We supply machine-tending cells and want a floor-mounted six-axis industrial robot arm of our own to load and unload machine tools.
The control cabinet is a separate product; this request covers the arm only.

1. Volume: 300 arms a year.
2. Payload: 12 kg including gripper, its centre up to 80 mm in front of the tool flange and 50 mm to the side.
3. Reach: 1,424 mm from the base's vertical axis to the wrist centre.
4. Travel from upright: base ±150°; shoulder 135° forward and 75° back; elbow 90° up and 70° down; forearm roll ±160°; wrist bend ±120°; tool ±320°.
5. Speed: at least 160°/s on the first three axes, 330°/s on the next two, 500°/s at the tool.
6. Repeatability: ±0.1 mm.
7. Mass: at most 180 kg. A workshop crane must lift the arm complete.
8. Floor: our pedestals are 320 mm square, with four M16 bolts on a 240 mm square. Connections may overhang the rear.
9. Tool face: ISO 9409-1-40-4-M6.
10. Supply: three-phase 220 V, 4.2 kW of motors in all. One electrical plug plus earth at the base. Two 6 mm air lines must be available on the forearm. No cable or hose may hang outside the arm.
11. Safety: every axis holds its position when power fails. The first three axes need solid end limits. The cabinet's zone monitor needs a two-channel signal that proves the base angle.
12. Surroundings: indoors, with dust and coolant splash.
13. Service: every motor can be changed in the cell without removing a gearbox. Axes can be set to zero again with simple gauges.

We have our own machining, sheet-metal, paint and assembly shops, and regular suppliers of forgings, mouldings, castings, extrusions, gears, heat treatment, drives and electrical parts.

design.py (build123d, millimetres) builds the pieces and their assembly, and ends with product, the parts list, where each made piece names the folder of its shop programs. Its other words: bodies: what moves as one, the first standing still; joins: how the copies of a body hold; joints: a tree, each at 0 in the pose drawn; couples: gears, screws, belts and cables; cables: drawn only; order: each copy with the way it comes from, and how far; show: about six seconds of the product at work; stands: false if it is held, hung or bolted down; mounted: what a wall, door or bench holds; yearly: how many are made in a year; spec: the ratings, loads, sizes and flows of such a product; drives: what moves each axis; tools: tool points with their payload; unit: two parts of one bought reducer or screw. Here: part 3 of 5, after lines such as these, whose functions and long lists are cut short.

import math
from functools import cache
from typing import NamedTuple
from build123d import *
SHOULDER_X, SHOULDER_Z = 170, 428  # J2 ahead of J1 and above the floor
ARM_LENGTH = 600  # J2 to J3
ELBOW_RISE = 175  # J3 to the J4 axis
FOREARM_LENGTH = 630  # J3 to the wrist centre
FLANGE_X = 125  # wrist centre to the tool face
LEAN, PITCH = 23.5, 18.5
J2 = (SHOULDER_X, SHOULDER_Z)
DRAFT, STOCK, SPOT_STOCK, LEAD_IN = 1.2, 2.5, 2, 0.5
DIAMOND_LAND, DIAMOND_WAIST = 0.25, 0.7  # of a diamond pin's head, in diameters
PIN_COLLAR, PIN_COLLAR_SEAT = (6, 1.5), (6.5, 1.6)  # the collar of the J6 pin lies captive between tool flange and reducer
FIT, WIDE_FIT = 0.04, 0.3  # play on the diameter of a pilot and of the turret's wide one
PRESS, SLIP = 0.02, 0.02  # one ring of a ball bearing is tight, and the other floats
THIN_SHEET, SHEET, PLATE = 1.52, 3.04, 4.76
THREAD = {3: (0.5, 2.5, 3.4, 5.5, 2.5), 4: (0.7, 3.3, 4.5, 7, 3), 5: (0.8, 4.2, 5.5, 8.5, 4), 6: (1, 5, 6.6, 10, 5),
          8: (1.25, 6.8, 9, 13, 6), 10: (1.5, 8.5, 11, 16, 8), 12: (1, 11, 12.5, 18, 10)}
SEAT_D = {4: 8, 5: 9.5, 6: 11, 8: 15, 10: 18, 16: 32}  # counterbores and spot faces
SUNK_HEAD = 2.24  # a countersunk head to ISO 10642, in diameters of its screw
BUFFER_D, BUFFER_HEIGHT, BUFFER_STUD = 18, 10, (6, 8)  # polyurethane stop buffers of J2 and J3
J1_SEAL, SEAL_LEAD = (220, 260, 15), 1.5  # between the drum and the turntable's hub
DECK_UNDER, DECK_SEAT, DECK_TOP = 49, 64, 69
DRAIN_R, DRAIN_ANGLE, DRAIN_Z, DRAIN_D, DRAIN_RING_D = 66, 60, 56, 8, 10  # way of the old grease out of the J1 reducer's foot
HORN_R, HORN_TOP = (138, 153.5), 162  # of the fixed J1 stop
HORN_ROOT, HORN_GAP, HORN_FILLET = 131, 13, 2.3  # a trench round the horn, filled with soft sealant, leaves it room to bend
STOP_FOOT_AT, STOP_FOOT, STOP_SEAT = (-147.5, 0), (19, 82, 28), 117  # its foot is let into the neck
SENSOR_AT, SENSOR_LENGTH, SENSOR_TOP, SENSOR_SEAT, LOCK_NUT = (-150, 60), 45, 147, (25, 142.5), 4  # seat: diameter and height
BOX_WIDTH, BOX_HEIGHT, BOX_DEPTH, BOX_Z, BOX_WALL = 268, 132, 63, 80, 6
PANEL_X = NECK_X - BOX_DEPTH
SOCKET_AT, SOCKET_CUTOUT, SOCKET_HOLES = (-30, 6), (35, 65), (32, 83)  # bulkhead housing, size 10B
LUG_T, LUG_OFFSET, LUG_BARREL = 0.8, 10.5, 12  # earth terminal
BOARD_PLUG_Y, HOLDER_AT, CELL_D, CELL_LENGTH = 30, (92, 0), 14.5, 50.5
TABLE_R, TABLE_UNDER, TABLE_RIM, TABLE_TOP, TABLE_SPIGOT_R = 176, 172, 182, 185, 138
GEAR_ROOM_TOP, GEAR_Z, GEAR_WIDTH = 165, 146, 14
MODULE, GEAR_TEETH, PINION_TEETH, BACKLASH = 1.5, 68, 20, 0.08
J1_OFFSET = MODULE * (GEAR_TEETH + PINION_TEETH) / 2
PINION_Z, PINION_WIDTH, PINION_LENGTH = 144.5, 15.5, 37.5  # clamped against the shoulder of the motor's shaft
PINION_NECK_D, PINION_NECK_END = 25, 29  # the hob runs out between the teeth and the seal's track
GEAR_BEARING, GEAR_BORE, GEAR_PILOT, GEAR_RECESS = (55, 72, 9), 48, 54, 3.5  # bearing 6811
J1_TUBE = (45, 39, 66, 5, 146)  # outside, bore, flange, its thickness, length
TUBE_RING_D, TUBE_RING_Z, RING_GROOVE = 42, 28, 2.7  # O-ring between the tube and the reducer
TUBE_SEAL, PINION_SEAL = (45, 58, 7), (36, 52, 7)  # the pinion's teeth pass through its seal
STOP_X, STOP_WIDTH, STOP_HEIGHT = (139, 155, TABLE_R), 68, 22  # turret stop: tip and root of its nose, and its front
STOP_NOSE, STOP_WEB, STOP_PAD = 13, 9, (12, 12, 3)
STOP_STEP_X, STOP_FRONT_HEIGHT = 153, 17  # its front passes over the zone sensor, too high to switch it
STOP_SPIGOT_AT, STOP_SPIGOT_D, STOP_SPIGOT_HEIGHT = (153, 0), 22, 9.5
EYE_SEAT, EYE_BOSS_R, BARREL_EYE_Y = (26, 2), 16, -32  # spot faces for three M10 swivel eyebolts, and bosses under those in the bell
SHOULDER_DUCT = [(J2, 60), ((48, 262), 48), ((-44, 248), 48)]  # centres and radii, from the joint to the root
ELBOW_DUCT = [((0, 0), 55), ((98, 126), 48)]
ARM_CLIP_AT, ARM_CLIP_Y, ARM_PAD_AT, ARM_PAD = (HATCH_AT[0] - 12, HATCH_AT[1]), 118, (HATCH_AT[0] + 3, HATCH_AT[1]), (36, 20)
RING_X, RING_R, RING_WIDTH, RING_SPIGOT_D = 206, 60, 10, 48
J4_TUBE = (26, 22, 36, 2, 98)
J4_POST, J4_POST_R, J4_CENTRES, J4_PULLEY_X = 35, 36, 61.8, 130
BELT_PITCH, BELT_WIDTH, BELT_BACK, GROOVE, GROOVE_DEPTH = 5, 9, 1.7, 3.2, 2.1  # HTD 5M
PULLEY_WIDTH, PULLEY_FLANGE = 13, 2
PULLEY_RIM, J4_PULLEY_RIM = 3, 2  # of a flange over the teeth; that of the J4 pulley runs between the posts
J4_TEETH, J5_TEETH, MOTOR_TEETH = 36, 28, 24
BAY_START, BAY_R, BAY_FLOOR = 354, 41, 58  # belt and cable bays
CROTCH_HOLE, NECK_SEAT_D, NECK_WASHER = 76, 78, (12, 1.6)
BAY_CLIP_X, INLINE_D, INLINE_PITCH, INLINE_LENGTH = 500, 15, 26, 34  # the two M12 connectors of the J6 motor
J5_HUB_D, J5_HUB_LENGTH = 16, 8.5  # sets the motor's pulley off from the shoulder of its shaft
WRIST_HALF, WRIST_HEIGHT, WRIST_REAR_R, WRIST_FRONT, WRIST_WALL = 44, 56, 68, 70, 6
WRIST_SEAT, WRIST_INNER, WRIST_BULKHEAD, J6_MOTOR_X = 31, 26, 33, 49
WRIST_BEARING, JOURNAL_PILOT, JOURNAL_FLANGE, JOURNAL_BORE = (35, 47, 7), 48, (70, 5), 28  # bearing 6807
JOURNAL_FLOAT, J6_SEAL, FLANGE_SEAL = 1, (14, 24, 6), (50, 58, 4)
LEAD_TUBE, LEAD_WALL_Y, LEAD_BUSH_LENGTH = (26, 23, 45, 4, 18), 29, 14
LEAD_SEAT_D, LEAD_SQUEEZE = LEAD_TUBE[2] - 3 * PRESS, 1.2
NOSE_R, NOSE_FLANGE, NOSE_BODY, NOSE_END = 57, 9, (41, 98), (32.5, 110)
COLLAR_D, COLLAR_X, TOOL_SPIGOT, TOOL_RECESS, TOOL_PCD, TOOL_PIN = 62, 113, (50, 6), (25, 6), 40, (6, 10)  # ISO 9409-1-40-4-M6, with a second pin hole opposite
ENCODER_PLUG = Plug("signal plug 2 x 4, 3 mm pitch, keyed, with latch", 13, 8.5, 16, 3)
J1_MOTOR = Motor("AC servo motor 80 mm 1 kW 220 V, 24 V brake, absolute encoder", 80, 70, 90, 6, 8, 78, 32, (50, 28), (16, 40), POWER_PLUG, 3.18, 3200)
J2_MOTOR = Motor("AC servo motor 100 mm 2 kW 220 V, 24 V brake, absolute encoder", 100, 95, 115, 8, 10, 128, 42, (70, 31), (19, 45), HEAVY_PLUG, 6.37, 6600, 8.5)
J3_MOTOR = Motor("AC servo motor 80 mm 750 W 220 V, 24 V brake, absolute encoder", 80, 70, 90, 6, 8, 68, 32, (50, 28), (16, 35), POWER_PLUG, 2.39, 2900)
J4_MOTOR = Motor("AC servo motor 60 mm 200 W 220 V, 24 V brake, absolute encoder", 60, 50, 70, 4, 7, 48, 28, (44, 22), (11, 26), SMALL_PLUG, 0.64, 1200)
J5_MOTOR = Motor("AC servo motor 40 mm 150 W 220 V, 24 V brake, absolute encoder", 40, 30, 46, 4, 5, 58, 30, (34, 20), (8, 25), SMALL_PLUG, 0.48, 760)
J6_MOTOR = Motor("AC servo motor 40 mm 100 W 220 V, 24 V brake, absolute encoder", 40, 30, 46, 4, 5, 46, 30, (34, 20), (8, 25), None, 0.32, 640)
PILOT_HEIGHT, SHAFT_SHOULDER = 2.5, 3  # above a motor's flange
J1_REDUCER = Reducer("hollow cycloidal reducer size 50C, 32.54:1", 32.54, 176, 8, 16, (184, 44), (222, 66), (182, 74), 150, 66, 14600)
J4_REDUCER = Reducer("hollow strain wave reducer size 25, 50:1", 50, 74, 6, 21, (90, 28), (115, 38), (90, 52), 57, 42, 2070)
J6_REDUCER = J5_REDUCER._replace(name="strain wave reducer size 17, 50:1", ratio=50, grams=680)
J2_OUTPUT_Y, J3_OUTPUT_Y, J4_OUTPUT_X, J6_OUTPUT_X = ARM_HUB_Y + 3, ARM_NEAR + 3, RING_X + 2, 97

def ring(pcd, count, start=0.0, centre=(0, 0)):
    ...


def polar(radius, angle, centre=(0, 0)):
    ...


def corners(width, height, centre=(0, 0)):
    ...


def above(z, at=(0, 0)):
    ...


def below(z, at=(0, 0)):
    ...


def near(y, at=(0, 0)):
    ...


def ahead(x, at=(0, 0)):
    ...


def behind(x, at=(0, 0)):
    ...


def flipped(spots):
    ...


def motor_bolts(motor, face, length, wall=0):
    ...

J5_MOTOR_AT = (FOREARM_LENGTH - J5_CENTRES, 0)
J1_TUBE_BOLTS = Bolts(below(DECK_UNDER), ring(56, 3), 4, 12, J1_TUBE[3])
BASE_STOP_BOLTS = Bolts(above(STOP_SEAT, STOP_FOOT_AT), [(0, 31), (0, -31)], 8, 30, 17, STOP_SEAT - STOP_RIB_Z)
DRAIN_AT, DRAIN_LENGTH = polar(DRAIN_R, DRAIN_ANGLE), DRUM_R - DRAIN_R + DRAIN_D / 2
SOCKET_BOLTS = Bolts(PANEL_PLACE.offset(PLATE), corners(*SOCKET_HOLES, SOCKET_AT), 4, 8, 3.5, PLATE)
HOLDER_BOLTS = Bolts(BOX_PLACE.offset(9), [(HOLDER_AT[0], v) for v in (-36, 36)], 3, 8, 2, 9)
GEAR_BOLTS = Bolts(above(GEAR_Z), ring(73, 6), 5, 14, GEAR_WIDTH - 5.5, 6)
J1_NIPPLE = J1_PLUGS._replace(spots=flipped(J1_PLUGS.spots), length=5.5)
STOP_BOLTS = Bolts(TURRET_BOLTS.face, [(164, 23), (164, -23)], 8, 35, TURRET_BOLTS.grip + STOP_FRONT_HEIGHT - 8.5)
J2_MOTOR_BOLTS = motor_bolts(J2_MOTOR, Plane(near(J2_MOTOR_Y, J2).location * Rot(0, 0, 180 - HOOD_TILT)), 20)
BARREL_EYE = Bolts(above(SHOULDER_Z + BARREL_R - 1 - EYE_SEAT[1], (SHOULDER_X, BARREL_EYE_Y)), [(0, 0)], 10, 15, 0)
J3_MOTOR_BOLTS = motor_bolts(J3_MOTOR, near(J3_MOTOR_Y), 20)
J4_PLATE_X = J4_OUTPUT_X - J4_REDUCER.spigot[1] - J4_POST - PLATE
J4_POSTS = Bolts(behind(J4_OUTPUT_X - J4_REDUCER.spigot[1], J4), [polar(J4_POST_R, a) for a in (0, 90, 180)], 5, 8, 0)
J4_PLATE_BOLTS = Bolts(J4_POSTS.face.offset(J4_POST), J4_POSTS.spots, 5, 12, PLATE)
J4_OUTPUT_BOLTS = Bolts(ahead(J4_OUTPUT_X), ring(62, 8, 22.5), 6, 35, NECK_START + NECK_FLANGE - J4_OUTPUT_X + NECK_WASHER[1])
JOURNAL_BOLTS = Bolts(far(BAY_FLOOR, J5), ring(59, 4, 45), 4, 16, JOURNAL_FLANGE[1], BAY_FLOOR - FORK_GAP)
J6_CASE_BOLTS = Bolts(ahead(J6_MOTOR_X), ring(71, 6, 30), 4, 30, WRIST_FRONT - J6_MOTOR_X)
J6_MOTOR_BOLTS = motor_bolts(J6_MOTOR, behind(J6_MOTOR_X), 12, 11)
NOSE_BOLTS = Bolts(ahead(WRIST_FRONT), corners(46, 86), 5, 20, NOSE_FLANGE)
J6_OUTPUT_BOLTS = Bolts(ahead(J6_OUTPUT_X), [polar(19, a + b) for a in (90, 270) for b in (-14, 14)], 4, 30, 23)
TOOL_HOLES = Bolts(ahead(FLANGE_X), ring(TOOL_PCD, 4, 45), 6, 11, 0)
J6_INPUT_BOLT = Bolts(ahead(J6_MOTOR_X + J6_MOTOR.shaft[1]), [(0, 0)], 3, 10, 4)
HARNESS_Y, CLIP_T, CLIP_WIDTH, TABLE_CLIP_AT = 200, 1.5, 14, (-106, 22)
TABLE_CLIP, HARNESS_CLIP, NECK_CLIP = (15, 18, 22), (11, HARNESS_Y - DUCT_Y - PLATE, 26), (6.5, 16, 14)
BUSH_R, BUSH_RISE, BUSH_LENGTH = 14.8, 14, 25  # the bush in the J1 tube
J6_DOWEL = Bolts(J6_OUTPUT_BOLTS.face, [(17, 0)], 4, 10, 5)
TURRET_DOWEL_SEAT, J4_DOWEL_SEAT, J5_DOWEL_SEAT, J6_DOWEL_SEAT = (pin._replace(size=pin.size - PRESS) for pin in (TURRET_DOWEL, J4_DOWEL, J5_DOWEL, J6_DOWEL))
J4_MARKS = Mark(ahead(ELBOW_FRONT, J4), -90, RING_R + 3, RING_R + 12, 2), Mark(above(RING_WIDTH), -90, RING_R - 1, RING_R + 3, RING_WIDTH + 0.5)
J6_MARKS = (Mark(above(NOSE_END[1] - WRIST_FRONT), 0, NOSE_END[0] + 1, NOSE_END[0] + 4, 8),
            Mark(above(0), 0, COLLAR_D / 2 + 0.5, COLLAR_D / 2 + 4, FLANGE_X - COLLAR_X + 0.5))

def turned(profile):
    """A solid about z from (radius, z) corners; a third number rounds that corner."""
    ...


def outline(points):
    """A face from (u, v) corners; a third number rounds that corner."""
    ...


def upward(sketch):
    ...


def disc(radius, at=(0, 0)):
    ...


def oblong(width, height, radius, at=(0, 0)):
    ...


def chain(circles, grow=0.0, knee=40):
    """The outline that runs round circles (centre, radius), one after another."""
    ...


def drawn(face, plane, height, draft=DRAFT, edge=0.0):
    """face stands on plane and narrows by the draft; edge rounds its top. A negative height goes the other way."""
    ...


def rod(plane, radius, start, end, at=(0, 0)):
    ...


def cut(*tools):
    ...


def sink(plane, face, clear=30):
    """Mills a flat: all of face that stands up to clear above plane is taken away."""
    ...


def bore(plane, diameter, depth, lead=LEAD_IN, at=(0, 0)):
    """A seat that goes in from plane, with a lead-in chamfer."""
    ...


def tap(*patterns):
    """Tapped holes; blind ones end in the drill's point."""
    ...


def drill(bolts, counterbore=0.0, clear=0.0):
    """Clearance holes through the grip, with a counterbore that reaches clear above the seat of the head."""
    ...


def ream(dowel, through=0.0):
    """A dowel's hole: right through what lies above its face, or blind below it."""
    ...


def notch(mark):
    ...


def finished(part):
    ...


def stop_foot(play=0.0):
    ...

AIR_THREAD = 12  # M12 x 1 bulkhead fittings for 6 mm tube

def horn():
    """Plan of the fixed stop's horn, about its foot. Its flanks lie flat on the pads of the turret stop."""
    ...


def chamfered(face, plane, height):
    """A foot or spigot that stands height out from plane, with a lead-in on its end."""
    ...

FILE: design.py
def make_base_stop():
    """The fixed stop of J1. In a crash at full speed its long, soft horn bends at 15 to 27 kN, which its seat bears, and it is replaced."""
    with BuildPart() as trench:
        with BuildSketch(above(HORN_ROOT - STOP_SEAT)):
            add(horn())
            offset(amount=HORN_GAP)
            add(horn(), mode=Mode.SUBTRACT)
        extrude(amount=HORN_TOP - HORN_ROOT)
        fillet(trench.faces().sort_by(Axis.Z)[0].edges(), HORN_FILLET)
    with BuildPart() as stop:
        add(chamfered(stop_foot(2 * FIT), below(STOP_FOOT[2]), STOP_FOOT[2]))
        add(drawn(upward(horn() & stop_foot(2 * FIT)), above(STOP_FOOT[2]), HORN_TOP - STOP_SEAT - STOP_FOOT[2], 0))
        cut(trench.part)
        drill(BASE_STOP_BOLTS.on(Plane.XY), SEAT_D[8], STOP_FOOT[2])
    return finished(stop)


def stop_outline():
    tip, _, front = STOP_X
    return oblong(front - tip, STOP_WIDTH, 1, ((front + tip) / 2, 0))


def stop_reliefs():
    """Room for the horn on each side of the nose."""
    return [oblong(24, 36, 3.3, (STOP_X[1] - 12, side * (STOP_NOSE / 2 + 18))) for side in (1, -1)]


def make_turret_stop():
    """Hangs under the turntable, with its top on z = 0; its spigot takes the blow."""
    with BuildPart() as stop:
        add(drawn(stop_outline(), Plane.XY, -STOP_HEIGHT, 0))
        add(chamfered(disc((STOP_SPIGOT_D - FIT) / 2, STOP_SPIGOT_AT), Plane.XY, STOP_SPIGOT_HEIGHT))
        sink(below(-STOP_FRONT_HEIGHT), outline(corners(2 * (STOP_X[2] - STOP_STEP_X), 2 * STOP_WIDTH, (STOP_X[2], 0))))
        for relief in stop_reliefs():
            sink(below(-STOP_WEB), relief)
        drill(STOP_BOLTS.on(below(TABLE_RIM - TABLE_UNDER)), SEAT_D[8], STOP_HEIGHT)
    return finished(stop)


# Turned pieces: each profile is (outside, inside), both from z = 0 upward, in (radius, z)

def stepped(steps, sign=-1, start=0.0, lead=LEAD_IN):
    """A wall from (diameter, z at its top) steps, with a chamfer on each edge that stands out. sign: -1 outside, 1 inside."""
    points, z = [], start
    for k, (d, top) in enumerate(steps):
        r = d / 2
        first = k == 0 or sign * (steps[k - 1][0] - d) > 3 * lead
        last = k == len(steps) - 1 or sign * (steps[k + 1][0] - d) > 3 * lead
        points += [(r + sign * lead, z), (r, z + lead)] if first else [(r, z)]
        points += [(r, top - lead), (r + sign * lead, top)] if last else [(r, top)]
        z = top
    return points


def lathed(outside, inside):
    return turned([*outside, *reversed(inside)])


def tube_profile(size):
    d, bore_d, flange, thick, length = size
    return stepped([(flange, thick), (d - FIT, length)]), stepped([(bore_d, length)], 1, lead=0.8)

def make_j1_cable_tube():
    with BuildPart() as tube:
        add(lathed(*tube_profile(J1_TUBE)))
        cut(annulus(TUBE_RING_D, J1_TUBE[0], TUBE_RING_Z - RING_GROOVE / 2, TUBE_RING_Z + RING_GROOVE / 2))
        drill(J1_TUBE_BOLTS._replace(face=Plane.XY, spots=flipped(J1_TUBE_BOLTS.spots)))
    return finished(tube)


def make_j4_cable_tube():
    with BuildPart() as tube:
        add(lathed(*tube_profile(J4_TUBE)))
    return finished(tube)


def gear_outline(teeth):
    """Involute teeth of 20 degrees, with one tooth on x."""
    pitch, alpha = MODULE * teeth / 2, math.radians(20)
    base, tip, root = pitch * math.cos(alpha), pitch + MODULE, pitch - 1.25 * MODULE

    def half_angle(r):
        a = math.acos(min(base / r, 1))
        return math.degrees((math.pi * MODULE / 2 - BACKLASH) / (2 * pitch) + math.tan(alpha) - alpha - math.tan(a) + a)

    low = max(base, root)
    radii, edges, step = (low, (low + tip) / 2, tip), [], 360 / teeth
    for k in range(teeth):
        rise, fall = ([polar(r, k * step + s * half_angle(r)) for r in radii] for s in (-1, 1))
        feet = [polar(root, k * step + half_angle(low)), polar(root, (k + 1) * step - half_angle(low))]
        edges += [Edge.make_three_point_arc(*rise), Edge.make_line(rise[2], fall[2]), Edge.make_three_point_arc(*fall[::-1]), Edge.make_line(*feet)]
        if low > root:
            edges += [Edge.make_line(fall[0], feet[0]), Edge.make_line(feet[1], polar(low, (k + 1) * step - half_angle(low)))]
    return upward(Face(Wire(edges)))


def hob(teeth, width):
    cut(drawn(disc(MODULE * (teeth / 2 + 2)) - gear_outline(teeth), Plane.XY, width, 0))


def key_size(shaft):
    """Width of a parallel key to DIN 6885, and how far its keyway reaches from the axis."""
    width, depth = next((w, t) for top, w, t in ((8, 3, 1.4), (10, 3, 1.4), (12, 4, 1.8), (17, 5, 2.3), (40, 6, 2.8)) if shaft <= top)
    return width, shaft / 2 + depth


def keyway(shaft, length):
    width, reach = key_size(shaft)
    cut(drawn(outline([(0, -width / 2), (reach, -width / 2), (reach, width / 2), (0, width / 2)]), Plane.XY, length, 0))


def gear_profile():
    shoulder = GEAR_ROOM_TOP - GEAR_Z
    outside = stepped([(MODULE * (GEAR_TEETH + 2), GEAR_WIDTH), (GEAR_BEARING[0] + 5, shoulder), (GEAR_BEARING[0] + PRESS, shoulder + GEAR_BEARING[2])],
                      lead=0.3)
    return outside, stepped([(GEAR_PILOT, GEAR_RECESS), (GEAR_BORE, shoulder + GEAR_BEARING[2])], 1)


def make_centre_gear():
    with BuildPart() as gear:
        add(lathed(*gear_profile()))
        hob(GEAR_TEETH, GEAR_WIDTH)
        drill(GEAR_BOLTS.on(Plane.XY), SEAT_D[5], 6)
    return finished(gear)


def pinion_profile():
    """The seal's track is wider than the teeth, and has a lead-in for the lip."""
    tip, track, edge = MODULE * (PINION_TEETH + 2) / 2, PINION_SEAL[0] / 2, 0.3
    return ([(tip - edge, 0), (tip, edge), (tip, PINION_NECK_END), (track, PINION_NECK_END + SEAL_LEAD), (track, PINION_LENGTH - edge),
             (track - edge, PINION_LENGTH)], stepped([(J1_MOTOR.shaft[0], PINION_LENGTH)], 1))


def make_j1_pinion():
    with BuildPart() as pinion:
        add(lathed(*pinion_profile()))
        cut(annulus(PINION_NECK_D, PINION_SEAL[0], PINION_WIDTH, PINION_NECK_END))
        hob(PINION_TEETH, PINION_WIDTH)
        keyway(J1_MOTOR.shaft[0], PINION_LENGTH)
    return finished(pinion)


def tip_radius(teeth):
    return round(teeth * BELT_PITCH / math.pi / 2 - 0.57, 2)


def pulley_profile(teeth, shaft, hub, rim):
    length = PULLEY_WIDTH + hub
    steps = [(2 * (tip_radius(teeth) + rim), PULLEY_FLANGE), (2 * tip_radius(teeth), PULLEY_WIDTH)] + [(J5_HUB_D, length)] * bool(hub)
    return stepped(steps, lead=0.3), stepped([(shaft, length)], 1, lead=0.3)


SET_SCREW, SET_SCREW_Z = 4, 7.5  # bears on the key
J4_SHAFT, J5_SHAFT = 38, 10  # input shafts of the reducers
PULLEYS = {"j4_pulley": (J4_TEETH, J4_SHAFT, 0, J4_PULLEY_RIM), "j4_motor_pulley": (MOTOR_TEETH, J4_MOTOR.shaft[0]),
           "j5_pulley": (J5_TEETH, J5_SHAFT), "j5_motor_pulley": (MOTOR_TEETH, J5_MOTOR.shaft[0], J5_HUB_LENGTH)}


def pulley(teeth, shaft, hub=0.0, rim=PULLEY_RIM):
    """A toothed pulley with one flange, a keyway and a set screw."""
    tip = tip_radius(teeth)
    with BuildPart() as part:
        add(lathed(*pulley_profile(teeth, shaft, hub, rim)))
        with BuildSketch(above(PULLEY_FLANGE)):
            with PolarLocations(tip - GROOVE_DEPTH + GROOVE / 2 + 1, teeth):
                SlotCenterToCenter(2, GROOVE)
        extrude(amount=PULLEY_WIDTH, mode=Mode.SUBTRACT)
        keyway(shaft, PULLEY_WIDTH + hub)
        cut(rod(ahead(0, (0, SET_SCREW_Z)), SET_SCREW / 2, 0, tip + 1))
    return finished(part)


def make_j4_pulley():
    return pulley(*PULLEYS["j4_pulley"])


def make_j4_motor_pulley():
    return pulley(*PULLEYS["j4_motor_pulley"])


def make_j5_pulley():
    return pulley(*PULLEYS["j5_pulley"])


def make_j5_motor_pulley():
    return pulley(*PULLEYS["j5_motor_pulley"])


def ring_profile():
    recess = J4_OUTPUT_X - RING_X
    return (stepped([(2 * RING_R, RING_WIDTH), (RING_SPIGOT_D - FIT, RING_WIDTH + 4)]),
            stepped([(J4_REDUCER.output, recess), (J4_TUBE[2] + 0.2, recess + J4_TUBE[3]), (J4_TUBE[1] + 2, RING_WIDTH + 4)], 1))


def make_j4_ring():
    with BuildPart() as part:
        add(lathed(*ring_profile()))
        drill(J4_OUTPUT_BOLTS.on(Plane.XY))
        ream(J4_DOWEL_SEAT.on(Plane.XY), RING_WIDTH + 1)
        notch(J4_MARKS[1])
    return finished(part)


def journal_profile():
    """The bearing floats on it, clear of its shoulder, so that the reducer's bearing alone places the wrist."""
    flange = JOURNAL_FLANGE[1]
    seat = flange + BAY_FLOOR - WRIST_HALF
    return (stepped([(JOURNAL_FLANGE[0], flange), (JOURNAL_PILOT - FIT, flange + 10), (WRIST_BEARING[0] + 3, seat - JOURNAL_FLOAT),
                     (WRIST_BEARING[0] - SLIP, seat + WRIST_BEARING[2] + JOURNAL_FLOAT)]),
            stepped([(JOURNAL_BORE, seat + WRIST_BEARING[2] + JOURNAL_FLOAT)], 1, lead=1.5))


def make_wrist_journal():
    head = SUNK_HEAD * JOURNAL_BOLTS.size / 2
    with BuildPart() as journal:
        add(lathed(*journal_profile()))
        drill(JOURNAL_BOLTS.on(Plane.XY))
        cut(*(turned([(0, 0), (head, 0), (0, head)]).moved(Pos(*at)) for at in JOURNAL_BOLTS.spots))
    return finished(journal)


def lead_tube_profile():
    d, bore_d, flange, thick, length = LEAD_TUBE
    return stepped([(flange, thick), (d, length)], lead=0.3), stepped([(bore_d - 2, length - LEAD_BUSH_LENGTH), (bore_d, length)], 1, lead=0.3)


def make_lead_tube():
    """Pressed into the wrist body behind the bearing; it turns inside the journal."""
    with BuildPart() as tube:
        add(lathed(*lead_tube_profile()))
    return finished(tube)


J6_SEAL_Z = 3  # behind the motor's pilot


def adapter_profile():
    thick = J6_OUTPUT_X - J6_REDUCER.flange[1] - J6_MOTOR_X
    return (stepped([(J6_REDUCER.flange[0] - FIT, thick)]),
            stepped([(J6_MOTOR.pilot, J6_SEAL_Z), (J6_SEAL[1], J6_SEAL_Z + J6_SEAL[2]), (J6_SEAL[0] + 4, J6_MOTOR_BOLTS.wall), (J6_REDUCER.spigot[0], thick)], 1))


def make_j6_motor_flange():
    with BuildPart() as flange:
        add(lathed(*adapter_profile()))
        drill(J6_CASE_BOLTS.on(Plane.XY))
        tap(J6_MOTOR_BOLTS.on(below(0)))
    return finished(flange)


def nose_profile():
    body, end = NOSE_BODY[1] - WRIST_FRONT, NOSE_END[1] - WRIST_FRONT
    outside = [(NOSE_R - LEAD_IN, 0), (NOSE_R, LEAD_IN), (NOSE_R, NOSE_FLANGE - 2), (NOSE_R - 2, NOSE_FLANGE), (NOSE_BODY[0] + 2, NOSE_FLANGE),
               (NOSE_BODY[0], body - 3),
               (NOSE_BODY[0] - 3, body), (NOSE_END[0], body), (NOSE_END[0], end - LEAD_IN), (NOSE_END[0] - LEAD_IN, end)]
    return outside, stepped([(J6_REDUCER.flange[0] + 1, 4.5), (J6_REDUCER.nose[0], body - 3.5), (FLANGE_SEAL[0] + 1, end - FLANGE_SEAL[2]),
                             (FLANGE_SEAL[1], end)], 1)


def make_wrist_nose():
    with BuildPart() as nose:
        add(lathed(*nose_profile()))
        for side in (1, -1):
            split(bisect_by=Plane((side * WRIST_HALF, 0, 0), z_dir=(-side, 0, 0)))
        drill(NOSE_BOLTS.on(Plane.XY))
        notch(J6_MARKS[0])
    return finished(nose)


TOOL_PILOT, TOOL_SEAT_D = (20, 8), 7.5
TOOL_RING_D, TOOL_RING_Z = 17, 3.5  # O-ring on the pilot, which plugs the J6 reducer's grease room


def flange_profile():
    """From the end of its pilot to the tool face."""
    start = J6_OUTPUT_X - TOOL_PILOT[1]
    length = FLANGE_X - start
    outside = stepped([(TOOL_PILOT[0] - FIT, TOOL_PILOT[1]), (FLANGE_SEAL[0], COLLAR_X - start), (COLLAR_D, length - TOOL_SPIGOT[1]),
                       (TOOL_SPIGOT[0] - 0.02, length)])
    # A longer lead-in opens the seal's lip
    outside[3:5] = (FLANGE_SEAL[0] / 2 - SEAL_LEAD, TOOL_PILOT[1]), (FLANGE_SEAL[0] / 2, TOOL_PILOT[1] + 2 * SEAL_LEAD)
    return (outside,
            [(0, 0), (0, length - TOOL_RECESS[1]), (TOOL_RECESS[0] / 2, length - TOOL_RECESS[1]), (TOOL_RECESS[0] / 2, length - LEAD_IN),
             (TOOL_RECESS[0] / 2 + LEAD_IN, length)])


def make_tool_flange():
    face = above(FLANGE_X - J6_OUTPUT_X + TOOL_PILOT[1])
    with BuildPart() as flange:
        add(lathed(*flange_profile()))
        cut(annulus(TOOL_RING_D, TOOL_PILOT[0], TOOL_RING_Z - RING_GROOVE / 2, TOOL_RING_Z + RING_GROOVE / 2))
        drill(J6_OUTPUT_BOLTS.on(above(TOOL_PILOT[1])), TOOL_SEAT_D, 6)
        ream(J6_DOWEL_SEAT.on(below(TOOL_PILOT[1])))
        bore(below(TOOL_PILOT[1], J6_DOWEL.spots[0]), *PIN_COLLAR_SEAT, 0)
        notch(J6_MARKS[1].on(face))
        tap(TOOL_HOLES.on(face))
        for at in ring(TOOL_PCD, 2):
            cut(turned([(0, -TOOL_PIN[1] - 2.7), (TOOL_PIN[0] / 2 - 0.1, -TOOL_PIN[1] - 1), (TOOL_PIN[0] / 2 - 0.1, -TOOL_PIN[1]),
                        (TOOL_PIN[0] / 2, -TOOL_PIN[1]),
                        (TOOL_PIN[0] / 2, 0), (0, 0)]).moved(face.location * Pos(*at)))
    return finished(flange)


# Bought parts

def seen_from(place, *patterns):
    """Patterns of a link, in the coordinates of the piece that lies at place."""
    return [b.on(Plane(place.location.inverse() * b.face.location)) for b in patterns]


def threads(*patterns):
    return [{"male": False, "d": b.size, "pitch": THREAD[b.size][0], "from": tuple(p.position), "to": tuple((p * Pos(0, 0, -b.thread_depth)).position)}
            for b in patterns for p in b.places()]


def fine_thread(d, start, end, male=True):
    return {"male": male, "d": d, "pitch": 1, "from": start, "to": end}


def male_thread(d, start, end):
    return {"male": True, "d": d, "pitch": THREAD[d][0], "from": (0, 0, start), "to": (0, 0, end)}


def hexagon(across, start, end):
    return drawn(outline(ring(across / math.cos(math.pi / 6), 6)), above(start), end - start, 0)


def annulus(bore_d, outer_d, start, end):
    return turned([(bore_d / 2, start), (outer_d / 2, start), (outer_d / 2, end), (bore_d / 2, end)])


@cache
def make_screw(size, length, standard="ISO4762"):
    r, head, key, tip = size / 2, THREAD[size][3] / 2, THREAD[size][4], min(0.12 * size, 0.6)
    shank = [(0, -length), (r - tip, -length), (r, tip - length), (r, 0)]
    with BuildPart() as screw:
        if standard == "ISO4762":
            add(turned([*shank, (head, 0), (head, 0.9 * size), (0.9 * head, size), (0, size)]))
            cut(hexagon(key, 0.45 * size, size))
        elif standard == "ISO7380":
            add(turned([*shank, (0.95 * size, 0), (0.95 * size, 0.08 * size), (0.8 * size, 0.36 * size, 0.5 * size), (0.39 * size, 0.55 * size),
                        (0, 0.55 * size)]))
            cut(hexagon(0.62 * size, 0.2 * size, size))
        elif standard == "ISO10642":
            add(turned([*shank[:-1], (r, r - SUNK_HEAD * r), (SUNK_HEAD * r, 0), (0, 0)]))
            cut(hexagon(0.62 * size, -0.4 * size, 0))
        else:
            add(turned([*shank, (0, 0)]))
            cut(hexagon(0.5 * size, -0.45 * size, 0))
    return finished(screw)


def make_washer_screw(bolts, washer):
    """A socket cap screw with a captive washer."""
    with BuildPart() as screw:
        add(make_screw(bolts.size, bolts.length))
        add(rod(Plane.XY, washer[0] / 2, -washer[1], 0))
    return finished(screw)


def make_standoff():
    """A hexagon post with a stud at its foot and a thread in its top."""
    with BuildPart() as post:
        add(hexagon(8, 0, J4_POST))
        add(rod(Plane.XY, J4_POSTS.size / 2, -J4_POSTS.length, 0))
        tap(post_thread())
    return finished(post)


def post_thread():
    return J4_PLATE_BOLTS._replace(face=above(J4_POST), spots=[(0, 0)])


def make_buffer():
    size, length = BUFFER_STUD
    return turned([(0, -length), (size / 2, -length), (size / 2, 0), (BUFFER_D / 2, 0), (BUFFER_D / 2, BUFFER_HEIGHT, 2), (0, BUFFER_HEIGHT)])


@cache
def make_dowel(size, length):
    return turned([(0, 0), (size / 2 - 0.6, 0), (size / 2, 0.6), (size / 2, length - 0.6), (size / 2 - 0.6, length), (0, length)])


@cache
def make_diamond_pin(size, length, head, collar=None):
    """A round shank below z = 0, and a head that bears on two lands only. It is relieved along x, which points to the joint's axis:
    the pilot centres the link, and the pin only clocks it."""
    r, land, waist = (size - FIT) / 2, DIAMOND_LAND * size / 2, DIAMOND_WAIST * size / 2
    flank = math.sqrt(r ** 2 - land ** 2)
    half = [(land, -size), (land, -flank), (waist, 0), (land, flank), (land, size)]
    with BuildPart() as pin:
        add(turned([(0, 0), (r, 0), (r, head - 0.6), (r - 0.6, head), (0, head)]))
        add(drawn(outline(half + [(-u, v) for u, v in reversed(half)]), Plane.XY, head, 0), mode=Mode.INTERSECT)
        add(turned([(0, head - length), (size / 2 - 0.6, head - length), (size / 2, head - length + 0.6), (size / 2, 0), (0, 0)]))
        if collar:
            add(rod(Plane.XY, collar[0] / 2, -collar[1], 0))
    return finished(pin)


def make_o_ring(bore_d, cord=2):
    return Solid.make_torus((bore_d + cord) / 2, cord / 2)


def make_lip_seal(size):
    """The lip is drawn a little into its shaft, and the rubber case into its seat."""
    lip, outer, width = size[0] / 2 - 0.2, size[1] / 2 + 0.1, size[2]
    return turned([(lip + 1.5, 0), (outer, 0), (outer, width), (outer - 1.5, width), (outer - 1.5, 1.5), (lip + 2.5, 1.5), (lip + 2, width - 1),
                   (lip, width - 2)])


def make_bearing_ring(size, outer):
    """One ring of a deep groove ball bearing; the outer one carries the shields and the row of balls, which runs in the inner one's groove."""
    bore_d, outer_d, width = size
    race = (bore_d + 0.3 * (outer_d - bore_d)) / 2
    groove = [(race, 0.7 * width), (race - 0.6, 0.6 * width), (race - 0.6, 0.4 * width), (race, 0.3 * width)]
    if outer:
        return turned([(race + 0.05, 0.4), (outer_d / 2 - 2, 0.4), (outer_d / 2 - 2, 0), (outer_d / 2, 0), (outer_d / 2, width), (outer_d / 2 - 2, width),
                       (outer_d / 2 - 2, width - 0.4), (race + 0.05, width - 0.4), *((r + 0.05, z) for r, z in groove)])
    return turned([(bore_d / 2, 0), (bore_d / 2, width), (race, width), *groove, (race, 0)])


def shaft_key(shaft, start, end, clear=0.15):
    width, reach = key_size(shaft)
    return drawn(outline([(shaft / 2 - 1, -width / 2), (reach - clear, -width / 2), (reach - clear, width / 2), (shaft / 2 - 1, width / 2)]), above(start),
                 end - start, 0)


# Servo motors

def motor_section(motor):
    with BuildSketch() as sketch:
        Rectangle(motor.frame, motor.frame)
        Circle(motor.pcd / 2 - 1, mode=Mode.INTERSECT)
        with Locations(*ring(motor.pcd, 4, 45)):
            Circle(THREAD[motor.bolt][3] / 2 + 1, mode=Mode.SUBTRACT)
    return upward(sketch.sketch)


def motor_bearing(motor):
    """Bore, outside and width of the rotor's two bearings, and where they start."""
    bore_d, width = motor.shaft[0] + 2, round(0.13 * motor.frame)
    return (bore_d, round(0.48 * motor.frame), width), (-width - 1, 1 - motor.stator)


SOCKET_WALL, SOCKET_LENGTH, SOCKET_PITCH, PLUG_NOSE, PLUG_PLAY, BARB = 1.5, 13, 31, 10, 0.1, 0.5
OUTLET_HEIGHT, OUTLET_PITCH = 5, 6  # where flying leads leave a motor


def motor_sockets(motor):
    """Plug and mouth of the power socket, on the brake, and of the encoder's, on the cap; both look toward the flange."""
    mouth = SOCKET_LENGTH - motor.stator - motor.brake - motor.encoder[1]
    return [(plug, (u, (motor.frame + plug.height) / 2 + SOCKET_WALL, z))
            for plug, u, z in ((motor.plug, motor.aside - 3 - motor.plug.width / 2 - SOCKET_WALL, mouth + SOCKET_PITCH), (ENCODER_PLUG, motor.aside, mouth))]


def plug_section(plug, grow=0.0):
    """One corner is cut off as a key."""
    u, v = plug.width / 2 + grow, plug.height / 2 + grow
    return outline([(u, v), (-u, v), (-u, -v), (u - 2, -v), (u, 2 - v)])


def socket(plug, mouth, root):
    """A socket that reaches out from root, with a window for the plug's latch."""
    (u, v, z), top = mouth, mouth[1] + plug.height / 2 + SOCKET_WALL
    add(drawn(oblong(plug.width + 2 * SOCKET_WALL, top - root, 1, (u, (top + root) / 2)), above(z), -SOCKET_LENGTH, 0))
    cut(drawn(plug_section(plug, PLUG_PLAY), above(z, (u, v)), -PLUG_NOSE, 0),
        drawn(outline(corners(5, 2 * SOCKET_WALL + 1, (u, top - 0.5))), above(z - 4), -4, 0))


def make_stator(motor):
    (bore_d, outer, width), _ = motor_bearing(motor)
    with BuildPart() as stator:
        add(drawn(motor_section(motor), Plane.XY, -motor.stator, 0))
        with BuildSketch():
            Rectangle(motor.frame, motor.frame)
            Circle(motor.pcd / 2 + THREAD[motor.bolt][3] / 2 + 1, mode=Mode.INTERSECT)
        extrude(amount=-motor.flange)
        add(turned([(0, 0), (motor.pilot / 2 - FIT / 2, 0), (motor.pilot / 2 - FIT / 2, 2), (motor.pilot / 2 - LEAD_IN, PILOT_HEIGHT), (0, PILOT_HEIGHT)]))
        cut(rod(Plane.XY, bore_d / 2 + 0.5, -motor.stator, 3), rod(Plane.XY, outer / 2, 1 - motor.stator, -1),
            rod(Plane.XY, 0.29 * motor.frame, width + 2 - motor.stator, -width - 2))
        drill(motor_bolts(motor, above(-motor.flange), 0))
    return finished(stator)


def make_rotor(motor, end_screw=None):
    (bore_d, _, width), _ = motor_bearing(motor)
    shaft, journal, magnets, tail = motor.shaft[0] / 2, bore_d / 2 - 0.025, 0.29 * motor.frame - 0.6, -motor.stator - motor.brake
    front, rear = -width - 1.05, width + 1.05 - motor.stator
    with BuildPart() as rotor:
        add(turned([(0, motor.shaft[1]), (shaft - LEAD_IN, motor.shaft[1]), (shaft, motor.shaft[1] - LEAD_IN), (shaft, SHAFT_SHOULDER),
                    (journal, SHAFT_SHOULDER), (journal, front), (journal + 2, front),
                    (journal + 2, front - 3), (magnets, front - 3), (magnets, rear + 3), (journal + 2, rear + 3), (journal + 2, rear), (journal, rear),
                    (journal, tail + 8),
                    (0.3 * motor.frame, tail + 8), (0.3 * motor.frame, tail + 5), (3, tail + 5), (3, tail - 8), (0.3 * motor.encoder[0], tail - 8),
                    (0.3 * motor.encoder[0], tail - 9), (0, tail - 9)]))
        add(shaft_key(motor.shaft[0], 0.4 * motor.shaft[1], motor.shaft[1] - 1.5))
        if end_screw:
            tap(shaft_thread(motor, end_screw))
    return finished(rotor)


def shaft_thread(motor, end_screw):
    return end_screw.on(above(motor.shaft[1]))


def make_motor_bearing(motor):
    (bore_d, outer, width), _ = motor_bearing(motor)
    return annulus(bore_d, outer, 0, width)


def make_brake(motor):
    """Coil, springs and armature round the friction disc on the rotor's tail, and the motor's power socket."""
    tail = -motor.stator - motor.brake
    with BuildPart() as brake:
        add(drawn(motor_section(motor), above(-motor.stator), -motor.brake, 0))
        if motor.plug:
            socket(*motor_sockets(motor)[0], motor.frame / 2 - 5)
        cut(rod(Plane.XY, motor_bearing(motor)[0][0] / 2 + 1, tail, 0), rod(Plane.XY, 0.3 * motor.frame + 1, tail + 4.8, tail + 8.2))
    return finished(brake)


def make_encoder(motor):
    """The cap with the reading head round the code disc, and its socket. The J6 motor has a duct instead, from which its leads leave on the J5 axis."""
    top, (d, length) = -motor.stator - motor.brake, motor.encoder
    with BuildPart() as encoder:
        add(rod(Plane.XY, d / 2, top - length, top))
        if motor.plug:
            socket(*motor_sockets(motor)[1], 0)
        else:
            side, out, end = motor.frame / 2, motor.frame / 2 + OUTLET_HEIGHT, OUTLET_PITCH - J6_MOTOR_X
            duct = outline([(0, top - 10), (out, top - 10), (out, end), (side, end), (side, top), (0, top)])
            add(drawn(duct, ahead(-OUTLET_PITCH - 1), 2 * OUTLET_PITCH + 2, 0))
        cut(rod(Plane.XY, 0.3 * d + 2, top - 11, top))
    return finished(encoder)


@cache
def make_plug(plug):
    """Its nose lies below z = 0, with the barb of its latch."""
    top = plug.height / 2
    with BuildPart() as part:
        add(drawn(plug_section(plug), above(-PLUG_NOSE), plug.length, 0))
        add(drawn(outline([(top, -7.5), (top + PLUG_PLAY + BARB, -4.6), (top + PLUG_PLAY + BARB, -4.05), (top, -4.05)]), ahead(-2), 4, 0))
    return finished(part)


INLINE_THREAD = (12, 8)


def make_inline_socket():
    """Moulded on a flying lead, with its threaded nose below z = 0."""
    r, (d, nose) = INLINE_D / 2, INLINE_THREAD
    return turned([(0, -nose), (d / 2, -nose), (d / 2, 0), (r, 0), (r, INLINE_LENGTH - 6), (4.5, INLINE_LENGTH), (0, INLINE_LENGTH)])


def make_inline_plug():
    r, (d, nose) = INLINE_D / 2, INLINE_THREAD
    return turned([(0, nose + 1), (d / 2, nose + 1), (d / 2, 0), (r, 0), (r, 12), (r - 1, 12), (r - 1, INLINE_LENGTH), (4.5, INLINE_LENGTH + 6),
                   (0, INLINE_LENGTH + 6)])


# Reducers

def is_cycloidal(reducer):
    return "cycloidal" in reducer.name


def races(reducer):
    """Radius and starts of the main bearings, 6 by 7: an angular contact pair, or one crossed roller ring."""
    if is_cycloidal(reducer):
        return reducer.core / 2 + 2, (reducer.head + 4, reducer.spigot[1] - 16)
    return reducer.output / 2 + 2, (reducer.head - 9,)


def o_ring_z(reducer):
    return reducer.flange[1] + 4.5


def make_main_bearing(reducer):
    radius, _ = races(reducer)
    return annulus(2 * radius - 6, 2 * radius + 6, 0, 7)


def make_reducer_case(reducer, holes=(), taps=()):
    (nose, flange, spigot), (radius, starts) = (reducer.nose, reducer.flange, reducer.spigot), races(reducer)
    inside = [(reducer.output / 2 + 0.5, reducer.stand), (reducer.output / 2 + 0.5, reducer.head + 0.5), (reducer.core / 2 + 0.3, reducer.head + 0.5)]
    if is_cycloidal(reducer):
        inside += [(reducer.core / 2 + 0.3, spigot[1])]
    else:
        inside += [(reducer.core / 2 + 0.3, spigot[1] - 4), (reducer.bore / 2 + 0.03, spigot[1] - 4), (reducer.bore / 2 + 0.03, spigot[1])]
    with BuildPart() as case:
        add(lathed(stepped([(nose[0] - FIT, nose[1]), (flange[0] - FIT, flange[1]), (spigot[0] - FIT, spigot[1])], start=reducer.stand), inside))
        cut(*(annulus(2 * radius - 6, 2 * radius + 6, z, z + 7) for z in starts))
        if spigot[1] - flange[1] > 6:
            cut(annulus(spigot[0] - 3, spigot[0] + 1, o_ring_z(reducer) - RING_GROOVE / 2, o_ring_z(reducer) + RING_GROOVE / 2))
        for bolts in holes:
            drill(bolts)
        if taps:
            tap(*taps)
    return finished(case)


def make_reducer_output(reducer, bolts, dowel=None, through=0.0):
    """The carrier of a cycloidal reducer with its discs and cranks, or the flexspline of a strain wave reducer with its flange."""
    top, core, (radius, starts) = reducer.spigot[1], reducer.core / 2, races(reducer)
    outside = stepped([(reducer.output - FIT, reducer.head)])
    if is_cycloidal(reducer):
        step = 39.8 if reducer is J1_REDUCER else 16
        profile = lathed([*outside, (core, reducer.head), (core, top)],
                         [(through / 2, 0), (through / 2, step), (reducer.bore / 2, step), (reducer.bore / 2, top)])
    else:
        mouth = [(through / 2 + 1, 0), (through / 2, 1)] if reducer is J6_REDUCER else [(through / 2, 0)]
        profile = lathed([*outside, (core, reducer.head), (core, top - 5)],
                         [*mouth, (through / 2, reducer.head - 2), (core - 1, reducer.head - 2), (core - 1, top - 5)])
    with BuildPart() as output:
        add(profile)
        cut(*(annulus(2 * radius - 6.1, 2 * radius + 6, z - 0.05, z + 7.05) for z in starts))
        if reducer is J1_REDUCER:
            # The opening through discs and carrier over the base's drain is drawn as a plain hole
            cut(rod(Plane.XY, DRAIN_D / 2, 0, top, DRAIN_AT))
        tap(bolts)
        if dowel:
            ream(dowel)
    return finished(output)


def make_j1_sun():
    """The hollow input gear of the J1 reducer, with the flange for the centre gear."""
    top = GEAR_Z - DECK_SEAT
    with BuildPart() as sun:
        add(lathed(stepped([(J1_REDUCER.bore - 0.1, top - GEAR_BOLTS.wall), (84, top), (GEAR_PILOT - FIT, top + 3)], start=40),
                   [(GEAR_BORE / 2, 40), (GEAR_BORE / 2, top + 3)]))
        tap(GEAR_BOLTS.on(above(top)))
    return finished(sun)


def make_input_gear(motor, seal, bolt):
    """A sleeve on the motor's shaft that carries the sun gear; in the motor's coordinates."""
    tip, end = motor.shaft[1], motor.shaft[1] + bolt.grip
    with BuildPart() as gear:
        add(lathed(stepped([(seal[0], tip + 4), (18, end)], start=3.5), [(motor.shaft[0] / 2, 3.5), (motor.shaft[0] / 2, tip), (2.75, tip), (2.75, end)]))
        cut(shaft_key(motor.shaft[0], 3.5, tip, 0))
    return finished(gear)


def cam_outline(reducer):
    """The elliptical cam with its bearing, on its hub."""
    cam, hub, top = reducer.core / 2 - 1.1, reducer.bore / 2, reducer.spigot[1]
    return [(hub, top - 13), (cam, top - 13), (cam, top - 5.5), (hub + 2, top - 5.5), (hub + 2, top - 4.1), (hub, top - 4.1)]


def make_wave_generator(reducer, bore_d, shaft, shoulder):
    """With its own input shaft, which carries a pulley beyond shoulder."""
    hub, end = reducer.bore / 2, shoulder + PULLEY_WIDTH
    with BuildPart() as generator:
        add(turned([(bore_d / 2, reducer.head - 1.9), (hub, reducer.head - 1.9), *cam_outline(reducer), (hub, shoulder), (shaft / 2, shoulder), (shaft / 2, end),
                    (bore_d / 2, end)]))
        add(shaft_key(shaft, shoulder, end - 1))
    return finished(generator)


def make_j6_wave_generator():
    """Keyed to the motor's shaft and clamped to its end by a screw; the lip seal runs on its hub."""
    hub, shaft, hole = J6_REDUCER.bore / 2, J6_MOTOR.shaft[0], THREAD[J6_INPUT_BOLT.size][2] / 2
    tip, end = J6_OUTPUT_X - J6_MOTOR_X - J6_MOTOR.shaft[1], J6_OUTPUT_X - J6_MOTOR_X - SHAFT_SHOULDER - 0.5
    with BuildPart() as generator:
        add(turned([(hole, tip - J6_INPUT_BOLT.grip), (hub, tip - J6_INPUT_BOLT.grip), *cam_outline(J6_REDUCER), (hub, end - LEAD_IN), (hub - LEAD_IN, end),
                    (shaft / 2, end), (shaft / 2, tip), (hole, tip)]))
        cut(shaft_key(shaft, tip, end, 0))
    return finished(generator)


def make_belt(teeth, centres):
    """An HTD 5M belt from the driven pulley along x to the motor's; it is drawn without its teeth."""
    circles = [((0, 0), tip_radius(teeth)), ((centres, 0), tip_radius(MOTOR_TEETH))]
    with BuildPart() as belt:
        with BuildSketch():
            add(chain(circles, BELT_BACK))
            add(chain(circles), mode=Mode.SUBTRACT)
        extrude(amount=BELT_WIDTH)
    return finished(belt)


# Connectors, fittings and battery

SOCKET_DEPTH, SOCKET_HEIGHT, SHELL_SIZE, SHELL_SHOULDER, SHELL_TOP, GLAND_R = 16, 14, (43, 73), 68, 82, 19.5
LEVER_PIVOT, LEVER_PIN, LEVER_GRIP = (-8, 11), (2, 36), (-47, 30)


def make_harness_socket():
    """Bulkhead housing with its insert, and its locking lever, whose grip lies under the hood."""
    half = SHELL_SIZE[0] / 2
    with BuildPart() as housing:
        add(drawn(oblong(SHELL_SIZE[0], SOCKET_HOLES[1] + 10, 4), Plane.XY, SOCKET_BOLTS.grip, 0))
        add(drawn(oblong(SHELL_SIZE[0], SHELL_SIZE[1] - 2, 7), Plane.XY, SOCKET_HEIGHT, 0))
        add(drawn(oblong(SOCKET_CUTOUT[0] - 1, SOCKET_CUTOUT[1] - 1, 3), Plane.XY, -SOCKET_DEPTH, 0))
        for side in (1, -1):
            for end in ((LEVER_PIN, 11), (LEVER_GRIP, 4)):
                add(drawn(chain([(LEVER_PIVOT, 8), end]), ahead(side * half), side * 2.5, 0))
            add(rod(ahead(0), 4, side * half, side * (half + 5), LEVER_PIN))
        add(rod(ahead(0), 4, -half, half, LEVER_GRIP))
        drill(SOCKET_BOLTS._replace(face=Plane.XY, spots=corners(*SOCKET_HOLES)))
    return finished(housing)


def make_harness_hood():
    with BuildPart() as hood:
        side = [(SHELL_SIZE[1] / 2, SOCKET_HEIGHT), (SHELL_SIZE[1] / 2, SHELL_SHOULDER, 20), (GLAND_R + 2, SHELL_TOP)]
        add(drawn(outline(side + [(-u, *rest) for u, *rest in reversed(side)]), ahead(-SHELL_SIZE[0] / 2), SHELL_SIZE[0], 0))
        fillet([e for f in hood.faces().filter_by(Axis.X) for e in f.edges() if SOCKET_HEIGHT + 1 < e.center().Z < SHELL_TOP - 1], 9)
        # The gland, with a groove behind its cap nut
        add(turned([(0, SHELL_TOP), (GLAND_R, SHELL_TOP), (GLAND_R, 100), (GLAND_R - 2, 101), (GLAND_R - 2, 104), (GLAND_R, 105), (GLAND_R, 116, 3), (0, 116)]))
        cut(drawn(oblong(SHELL_SIZE[0] - 9, SHELL_SIZE[1] - 10, 6), above(SOCKET_HEIGHT), 46, 0))
    return finished(hood)


FITTING_TAIL = 14


def make_fitting(body, collar):
    """A push-in bulkhead fitting for 6 mm tube."""
    with BuildPart() as fitting:
        add(hexagon(15, 0, body))
        add(turned([(0, -FITTING_TAIL), (AIR_THREAD / 2, -FITTING_TAIL), (AIR_THREAD / 2, body + 1), (4.5, body + 1), (4.5, body + collar - 2),
                    (6.5, body + collar - 2), (6.5, body + collar), (0, body + collar)]))
        cut(rod(Plane.XY, 2, -FITTING_TAIL, body), rod(Plane.XY, 3, body - 4, body + collar))
    return finished(fitting)


def make_zone_sensor():
    return rod(Plane.XY, 6, 0, SENSOR_LENGTH)


def make_nut(d, across, height):
    with BuildPart() as nut:
        add(hexagon(across, 0, height))
        cut(rod(Plane.XY, d / 2, 0, height))
    return finished(nut)


def make_earth_lug():
    """A ring terminal whose crimp barrel is bent up."""
    with BuildPart() as lug:
        add(drawn(chain([((0, 0), 5.5), ((0, LUG_OFFSET), 2.6)]), Plane.XY, LUG_T, 0))
        add(rod(Plane.XY, 2.5, 0, LUG_BARREL, (0, LUG_OFFSET)))
        cut(rod(Plane.XY, 3.2, 0, LUG_T))
    return finished(lug)


def make_grease_nipple():
    """DIN 71412 A; its ball and spring are left out."""
    r, length = J1_NIPPLE.size / 2, J1_NIPPLE.length
    with BuildPart() as nipple:
        add(turned([(0, -length), (r, -length), (r, 3), (2.4, 4), (2.4, 6), (3.25, 6.5), (3.25, 7.5), (2, 9.5), (0, 9.5)]))
        add(hexagon(9, 0, 3))
        cut(rod(Plane.XY, 1, -length, 10))
    return finished(nipple)


EYE_PLUG_LENGTH = 8


def make_eye_plug():
    """Closes the thread of a lifting eye, flush with the casting."""
    r, head = BARREL_EYE.size / 2, EYE_SEAT[0] / 2 - 0.5
    with BuildPart() as plug:
        add(turned([(0, -EYE_PLUG_LENGTH), (r, -EYE_PLUG_LENGTH), (r, 0), (head, 0), (head, EYE_SEAT[1], 1.5), (0, EYE_SEAT[1])]))
        cut(hexagon(5, -3, EYE_SEAT[1]))
    return finished(plug)

def make_harness_bush():
    """A slit rubber bush that grips the harness in the foot of the J1 tube; it is drawn without its slit."""
    r = J1_TUBE[1] / 2
    return turned([(BUSH_R + 2, 0), (r + 0.5, 0), (r + 0.5, BUSH_LENGTH - 2), (r - 0.5, BUSH_LENGTH), (BUSH_R + 1, BUSH_LENGTH),
                   (BUSH_R, BUSH_LENGTH - 3), (BUSH_R, 6)])


def make_lead_bush():
    """A slit rubber insert that is squeezed onto the J6 motor's two leads; it is drawn without its slits."""
    r, nose = LEAD_TUBE[1] / 2, LEAD_BUSH_LENGTH - LEAD_TUBE[4]
    with BuildPart() as bush:
        add(turned([(0, nose), (r - 1.5, nose), (r - 1.5, 0), (r - 0.5, 0), (r + LEAD_SQUEEZE, 4), (r + LEAD_SQUEEZE, LEAD_BUSH_LENGTH),
                    (0, LEAD_BUSH_LENGTH)]))
        cut(*(rod(Plane.XY, d / 2, nose, LEAD_BUSH_LENGTH, (0, side * OUTLET_PITCH / 2)) for (d, _, _), side in zip(LINES["J6"], (1, -1))))
    return finished(bush)


def make_flange_wiper():
    """A felt ring behind the tool flange's collar keeps grit from the lip seal; the nose squeezes it from 4 to 3."""
    return annulus(FLANGE_SEAL[0], COLLAR_D, -4, 0)


def make_duct_seal(mouth):
    """A felt ring on a duct plate; the mouth of the lower arm squeezes it from 3 to 2."""
    return annulus(2 * mouth[1] + 2, 2 * mouth[0] - 2, -3, 0)


def make_battery_holder():
    """Holds two AA cells, which snap in past its lips; its contact springs are left out."""
    with BuildPart() as holder:
        add(drawn(oblong(36, CELL_LENGTH + 7, 2), Plane.XY, 11.7, 0))
        add(drawn(oblong(14, 82, 3), Plane.XY, HOLDER_BOLTS.grip, 0))
        cut(*(rod(near(0, (u, 9)), CELL_D / 2, -CELL_LENGTH / 2, CELL_LENGTH / 2) for u in (-9.2, 9.2)))
        cut(drawn(outline(corners(1, CELL_LENGTH)), above(3), 10, 0))
        drill(HOLDER_BOLTS._replace(face=Plane.XY, spots=[(0, v) for _, v in HOLDER_BOLTS.spots]))
    return finished(holder)


def make_clip(radius, centre, tab):
    """A lined P-clip; the cables run along y."""
    with BuildPart() as clip:
        with BuildSketch(near(CLIP_WIDTH / 2)):
            add(disc(radius + CLIP_T, (0, centre)))
            add(outline([(0, 0), (tab + 5, 0), (tab + 5, CLIP_T), (3, CLIP_T), (3, centre), (0, centre)]))
            add(disc(radius, (0, centre)), mode=Mode.SUBTRACT)
        extrude(amount=CLIP_WIDTH)
        cut(rod(Plane.XY, THREAD[4][2] / 2, 0, CLIP_T, (tab, 0)))
    return finished(clip)


def make_twin_clip():
    """Holds the two sockets of the J6 motor side by side, with its screw between them."""
    r = INLINE_D / 2
    with BuildPart() as clip:
        with BuildSketch(near(CLIP_WIDTH / 2)):
            add(outline(corners(INLINE_PITCH, CLIP_T, (0, CLIP_T / 2))))
            with Locations(*((side * INLINE_PITCH / 2, r + CLIP_T) for side in (1, -1))):
                Circle(r + CLIP_T)
                Circle(r, mode=Mode.SUBTRACT)
        extrude(amount=CLIP_WIDTH)
        cut(rod(Plane.XY, THREAD[4][2] / 2, 0, CLIP_T))
    return finished(clip)


def make_fork_plug():
    """A blind grommet in the hole through which the forearm is bolted on; the wall sits between its two lips."""
    r = CROTCH_HOLE / 2
    return turned([(0, -1), (r - 5, -1), (r - 5, -14), (r - 1, -14), (r + 1.5, -11), (r + 1.5, -10), (r + 0.8, -10), (r + 0.8, 0), (r + 2.5, 1.5), (r + 2.5, 3),
                   (0, 3)])



FLOOR = Location()
ARM = Pos(SHOULDER_X, 0, SHOULDER_Z) * Rot(0, -LEAN, 0)
ELBOW = ARM * Pos(0, 0, ARM_LENGTH) * Rot(0, LEAN - PITCH, 0)
FOREARM = ELBOW * Pos(0, 0, ELBOW_RISE)
WRIST = FOREARM * Pos(FOREARM_LENGTH, 0, 0)
FRAMES = {"base": FLOOR, "turret": FLOOR, "lower arm": ARM, "elbow": ELBOW, "forearm": FOREARM, "wrist": WRIST, "flange": WRIST}

# Each drive in its link: the motor, its body and its place
MOTORS = {
    "J1": (J1_MOTOR, "turret", below(TABLE_TOP, (J1_OFFSET, 0)).location * Rot(0, 0, 90)),
    "J2": (J2_MOTOR, "turret", J2_MOTOR_BOLTS.face.location * Rot(0, 180, 0)),
    "J3": (J3_MOTOR, "elbow", J3_MOTOR_BOLTS.face.location * Rot(0, 180, 0)),
    "J4": (J4_MOTOR, "elbow", ahead(J4_PLATE_X, (0, ELBOW_RISE - J4_CENTRES)).location * Rot(0, 0, -90)),
    "J5": (J5_MOTOR, "forearm", near(-BAY_FLOOR, J5_MOTOR_AT).location * Rot(0, 0, 90)),
    "J6": (J6_MOTOR, "wrist", ahead(J6_MOTOR_X).location * Rot(0, 0, -90)),
}


def point(body, *at):
    return (FRAMES[body] * Pos(*at)).position


def way(body, *along):
    return point(body, *along) - point(body, 0, 0, 0)


def motor_place(axis):
    return FRAMES[MOTORS[axis][1]] * MOTORS[axis][2]


def plug_places(axis):
    """Power and brake, then encoder. The J6 motor's flying leads end in the forearm's cable bay."""
    if axis == "J6":
        return [FOREARM * behind(INLINE_X, (INLINE_Y, side * INLINE_PITCH / 2)).location for side in (-1, 1)]
    return [motor_place(axis) * Pos(*at) for _, at in motor_sockets(MOTORS[axis][0])]


INLINE_X, INLINE_Y = BAY_CLIP_X - 18, BAY_FLOOR + CLIP_T + INLINE_D / 2

# The harness. Each line has its place in a close-packed bundle that passes through the middle of every joint.
# For each axis the power and brake cable, then the encoder's: diameter, and place across the bundle
LINES = {"J1": ((9, 1.7, -16.6), (5, -8.9, -13.4)), "J2": ((11, 10.3, -8.4), (5, -5.3, -16.8)), "J3": ((9, -8, -1.6), (5, -3, -10.8)),
         "J4": ((5.5, 2.1, -9.4), (5, -7.5, -8.6)), "J5": ((5.5, -2, -5.7), (5, -0.9, -0.5)), "J6": ((5.5, 3.3, -4), (5, 6.2, 0.3)),
         "air": ((6, -3.6, 4.5), (6, 2.4, 4.2))}
ALL_LINES, ARM_LINES, FOREARM_LINES = (1.2, -6.3), (-1.7, -2.5), (0, 0)  # middle of the bundle of 14, of 10 and of 6
BEND = 3.15  # radius of a bend, in diameters
J1_LOOP = [(0, 0, 225), (-12, -10, 302), (0, -104, 302), (0, -104, 203), (-72, -96, 203), (TABLE_CLIP_AT[0], -42, 203)]
# In the lower arm's hub the bundle leaves the J2 axis and goes once round it, like a clock spring that a forward swing winds up
J2_LOOP_R, J2_LOOP_Y = 75, 101
J2_LOOP = [(0, 135, 0), *((x, J2_LOOP_Y, z) for x, z in (polar(48, 120), *(polar(J2_LOOP_R, 60 - 45 * k) for k in range(7)), (8, 100)))]
J5_LOOP_R, J5_LOOP_X = 29, 554  # inner lead round the cable bay, and where it begins to turn back


def bent(path, least):
    """Stations (body, point, direction) along a path of (body, point) corners, each rounded to the radius least; slight bends are eased."""
    stations = [(*path[0], (path[1][1] - path[0][1]).normalized())]
    for (_, before), (body, corner), (_, after) in zip(path, path[1:], path[2:]):
        a, b = (corner - before).normalized(), (after - corner).normalized()
        turn = math.radians(a.get_angle(b))
        if turn < 0.01:
            stations.append((body, corner, a))
            continue
        inward, steps, radius = (b - a * a.dot(b)).normalized(), math.ceil(turn / 0.8), least * max(0.35 / turn, 1)
        start = corner - a * radius * math.tan(turn / 2)
        for t in (turn * k / steps for k in range(steps + 1)):
            stations.append((body, start + a * radius * math.sin(t) + inward * radius * (1 - math.cos(t)), a * math.cos(t) + inward * math.sin(t)))
    return stations + [(*path[-1], (path[-1][1] - path[-2][1]).normalized())]


def on(body, *points):
    return [(body, point(body, *p)) for p in points]


def bundle():
    """The middle line of the bundle, leg by leg, with two directions across it at each station.
    A leg has its path, its bends' radius, the middle of its lines, and the side on which the air tubes lie at its end."""
    (knee, _), (root, _), (port, _) = SHOULDER_DUCT[1], SHOULDER_DUCT[2], ELBOW_DUCT[1]
    y, z, gripped = -SOCKET_AT[0], BOX_Z + SOCKET_AT[1], DECK_UNDER - J1_TUBE[3] + BUSH_RISE + BUSH_LENGTH
    clip = (TABLE_CLIP_AT[0], TABLE_CLIP_AT[1] + CLIP_WIDTH, TABLE_TOP + TABLE_CLIP[1])
    clipped = [(ARM_CLIP_AT[0], ARM_CLIP_Y - HARNESS_CLIP[1], ARM_CLIP_AT[1] + s) for s in (-50, 50)]
    legs = [
        (on("base", (SOCKET_BACK, y, z), (-155, y, z)), 0, ALL_LINES, None),
        (on("base", (-155, y, z), (-124, y, z), (-104, y, 22.5), (0, 0, 22.5), (0, 0, gripped)), 38, ALL_LINES, None),
        (on("base", (0, 0, gripped)) + on("turret", (0, 0, 200), *J1_LOOP, clip), 44, ALL_LINES, way("turret", -1, 0, 0)),
        (on("turret", clip, (clip[0], clip[1] + 26, clip[2]), (root[0], 120, root[1]), (root[0], HARNESS_Y, root[1]), (knee[0], HARNESS_Y, knee[1]),
            (J2[0], HARNESS_Y, J2[1]))
         + on("lower arm", *J2_LOOP, *clipped, (18, 108, 470), (0, 108, ARM_LENGTH))
         + on("elbow", (0, HARNESS_Y, 0), (port[0], HARNESS_Y, port[1]), (port[0], 100, port[1])), 34, ARM_LINES, way("elbow", 0, 0, 1)),
        (on("elbow", (port[0], 100, port[1]), (port[0], 45, port[1] + 5), (30, 47, 158), (30, 0, ELBOW_RISE), (100, 0, ELBOW_RISE)) + on("forearm", (250, 0, 0)),
         24.5, FOREARM_LINES, way("forearm", 0, 0, 1)),
    ]
    across, before, centre, out = Vector(0, 1, 0).rotate(Axis.X, 40), Vector(1, 0, 0), ALL_LINES, []
    for path, radius, middle, up in legs:
        stations, run, last = [], 0, path[0][1]
        for body, at, along in bent(path, radius):
            if before.cross(along).length > 1e-6:
                across = across.rotate(Axis((0, 0, 0), before.cross(along)), before.get_angle(along))
            # What is left of the bundle moves to the middle on the leg's first long straight
            centre = middle if (at - last).length > 28 else centre
            run, before, last = run + (at - last).length, along, at
            stations.append((body, at, along, across, centre, run))
        lay = across.get_signed_angle(up.cross(before), before) / run if up else 0
        out.append([])
        for body, at, along, across, (u, v), run in stations:
            across = across.rotate(Axis((0, 0, 0), along), lay * run)
            out[-1].append((body, at - across * u - along.cross(across) * v, along, across, along.cross(across)))
    return out


SOCKET_BACK = PANEL_X - PLATE + SOCKET_DEPTH
BUNDLE = bundle()


def in_bundle(slot, first, last):
    stations = [s for k, leg in enumerate(BUNDLE[first:last + 1]) for s in leg[bool(k):]]
    return [(body, at + u * slot[0] + v * slot[1], along) for body, at, along, u, v in stations]
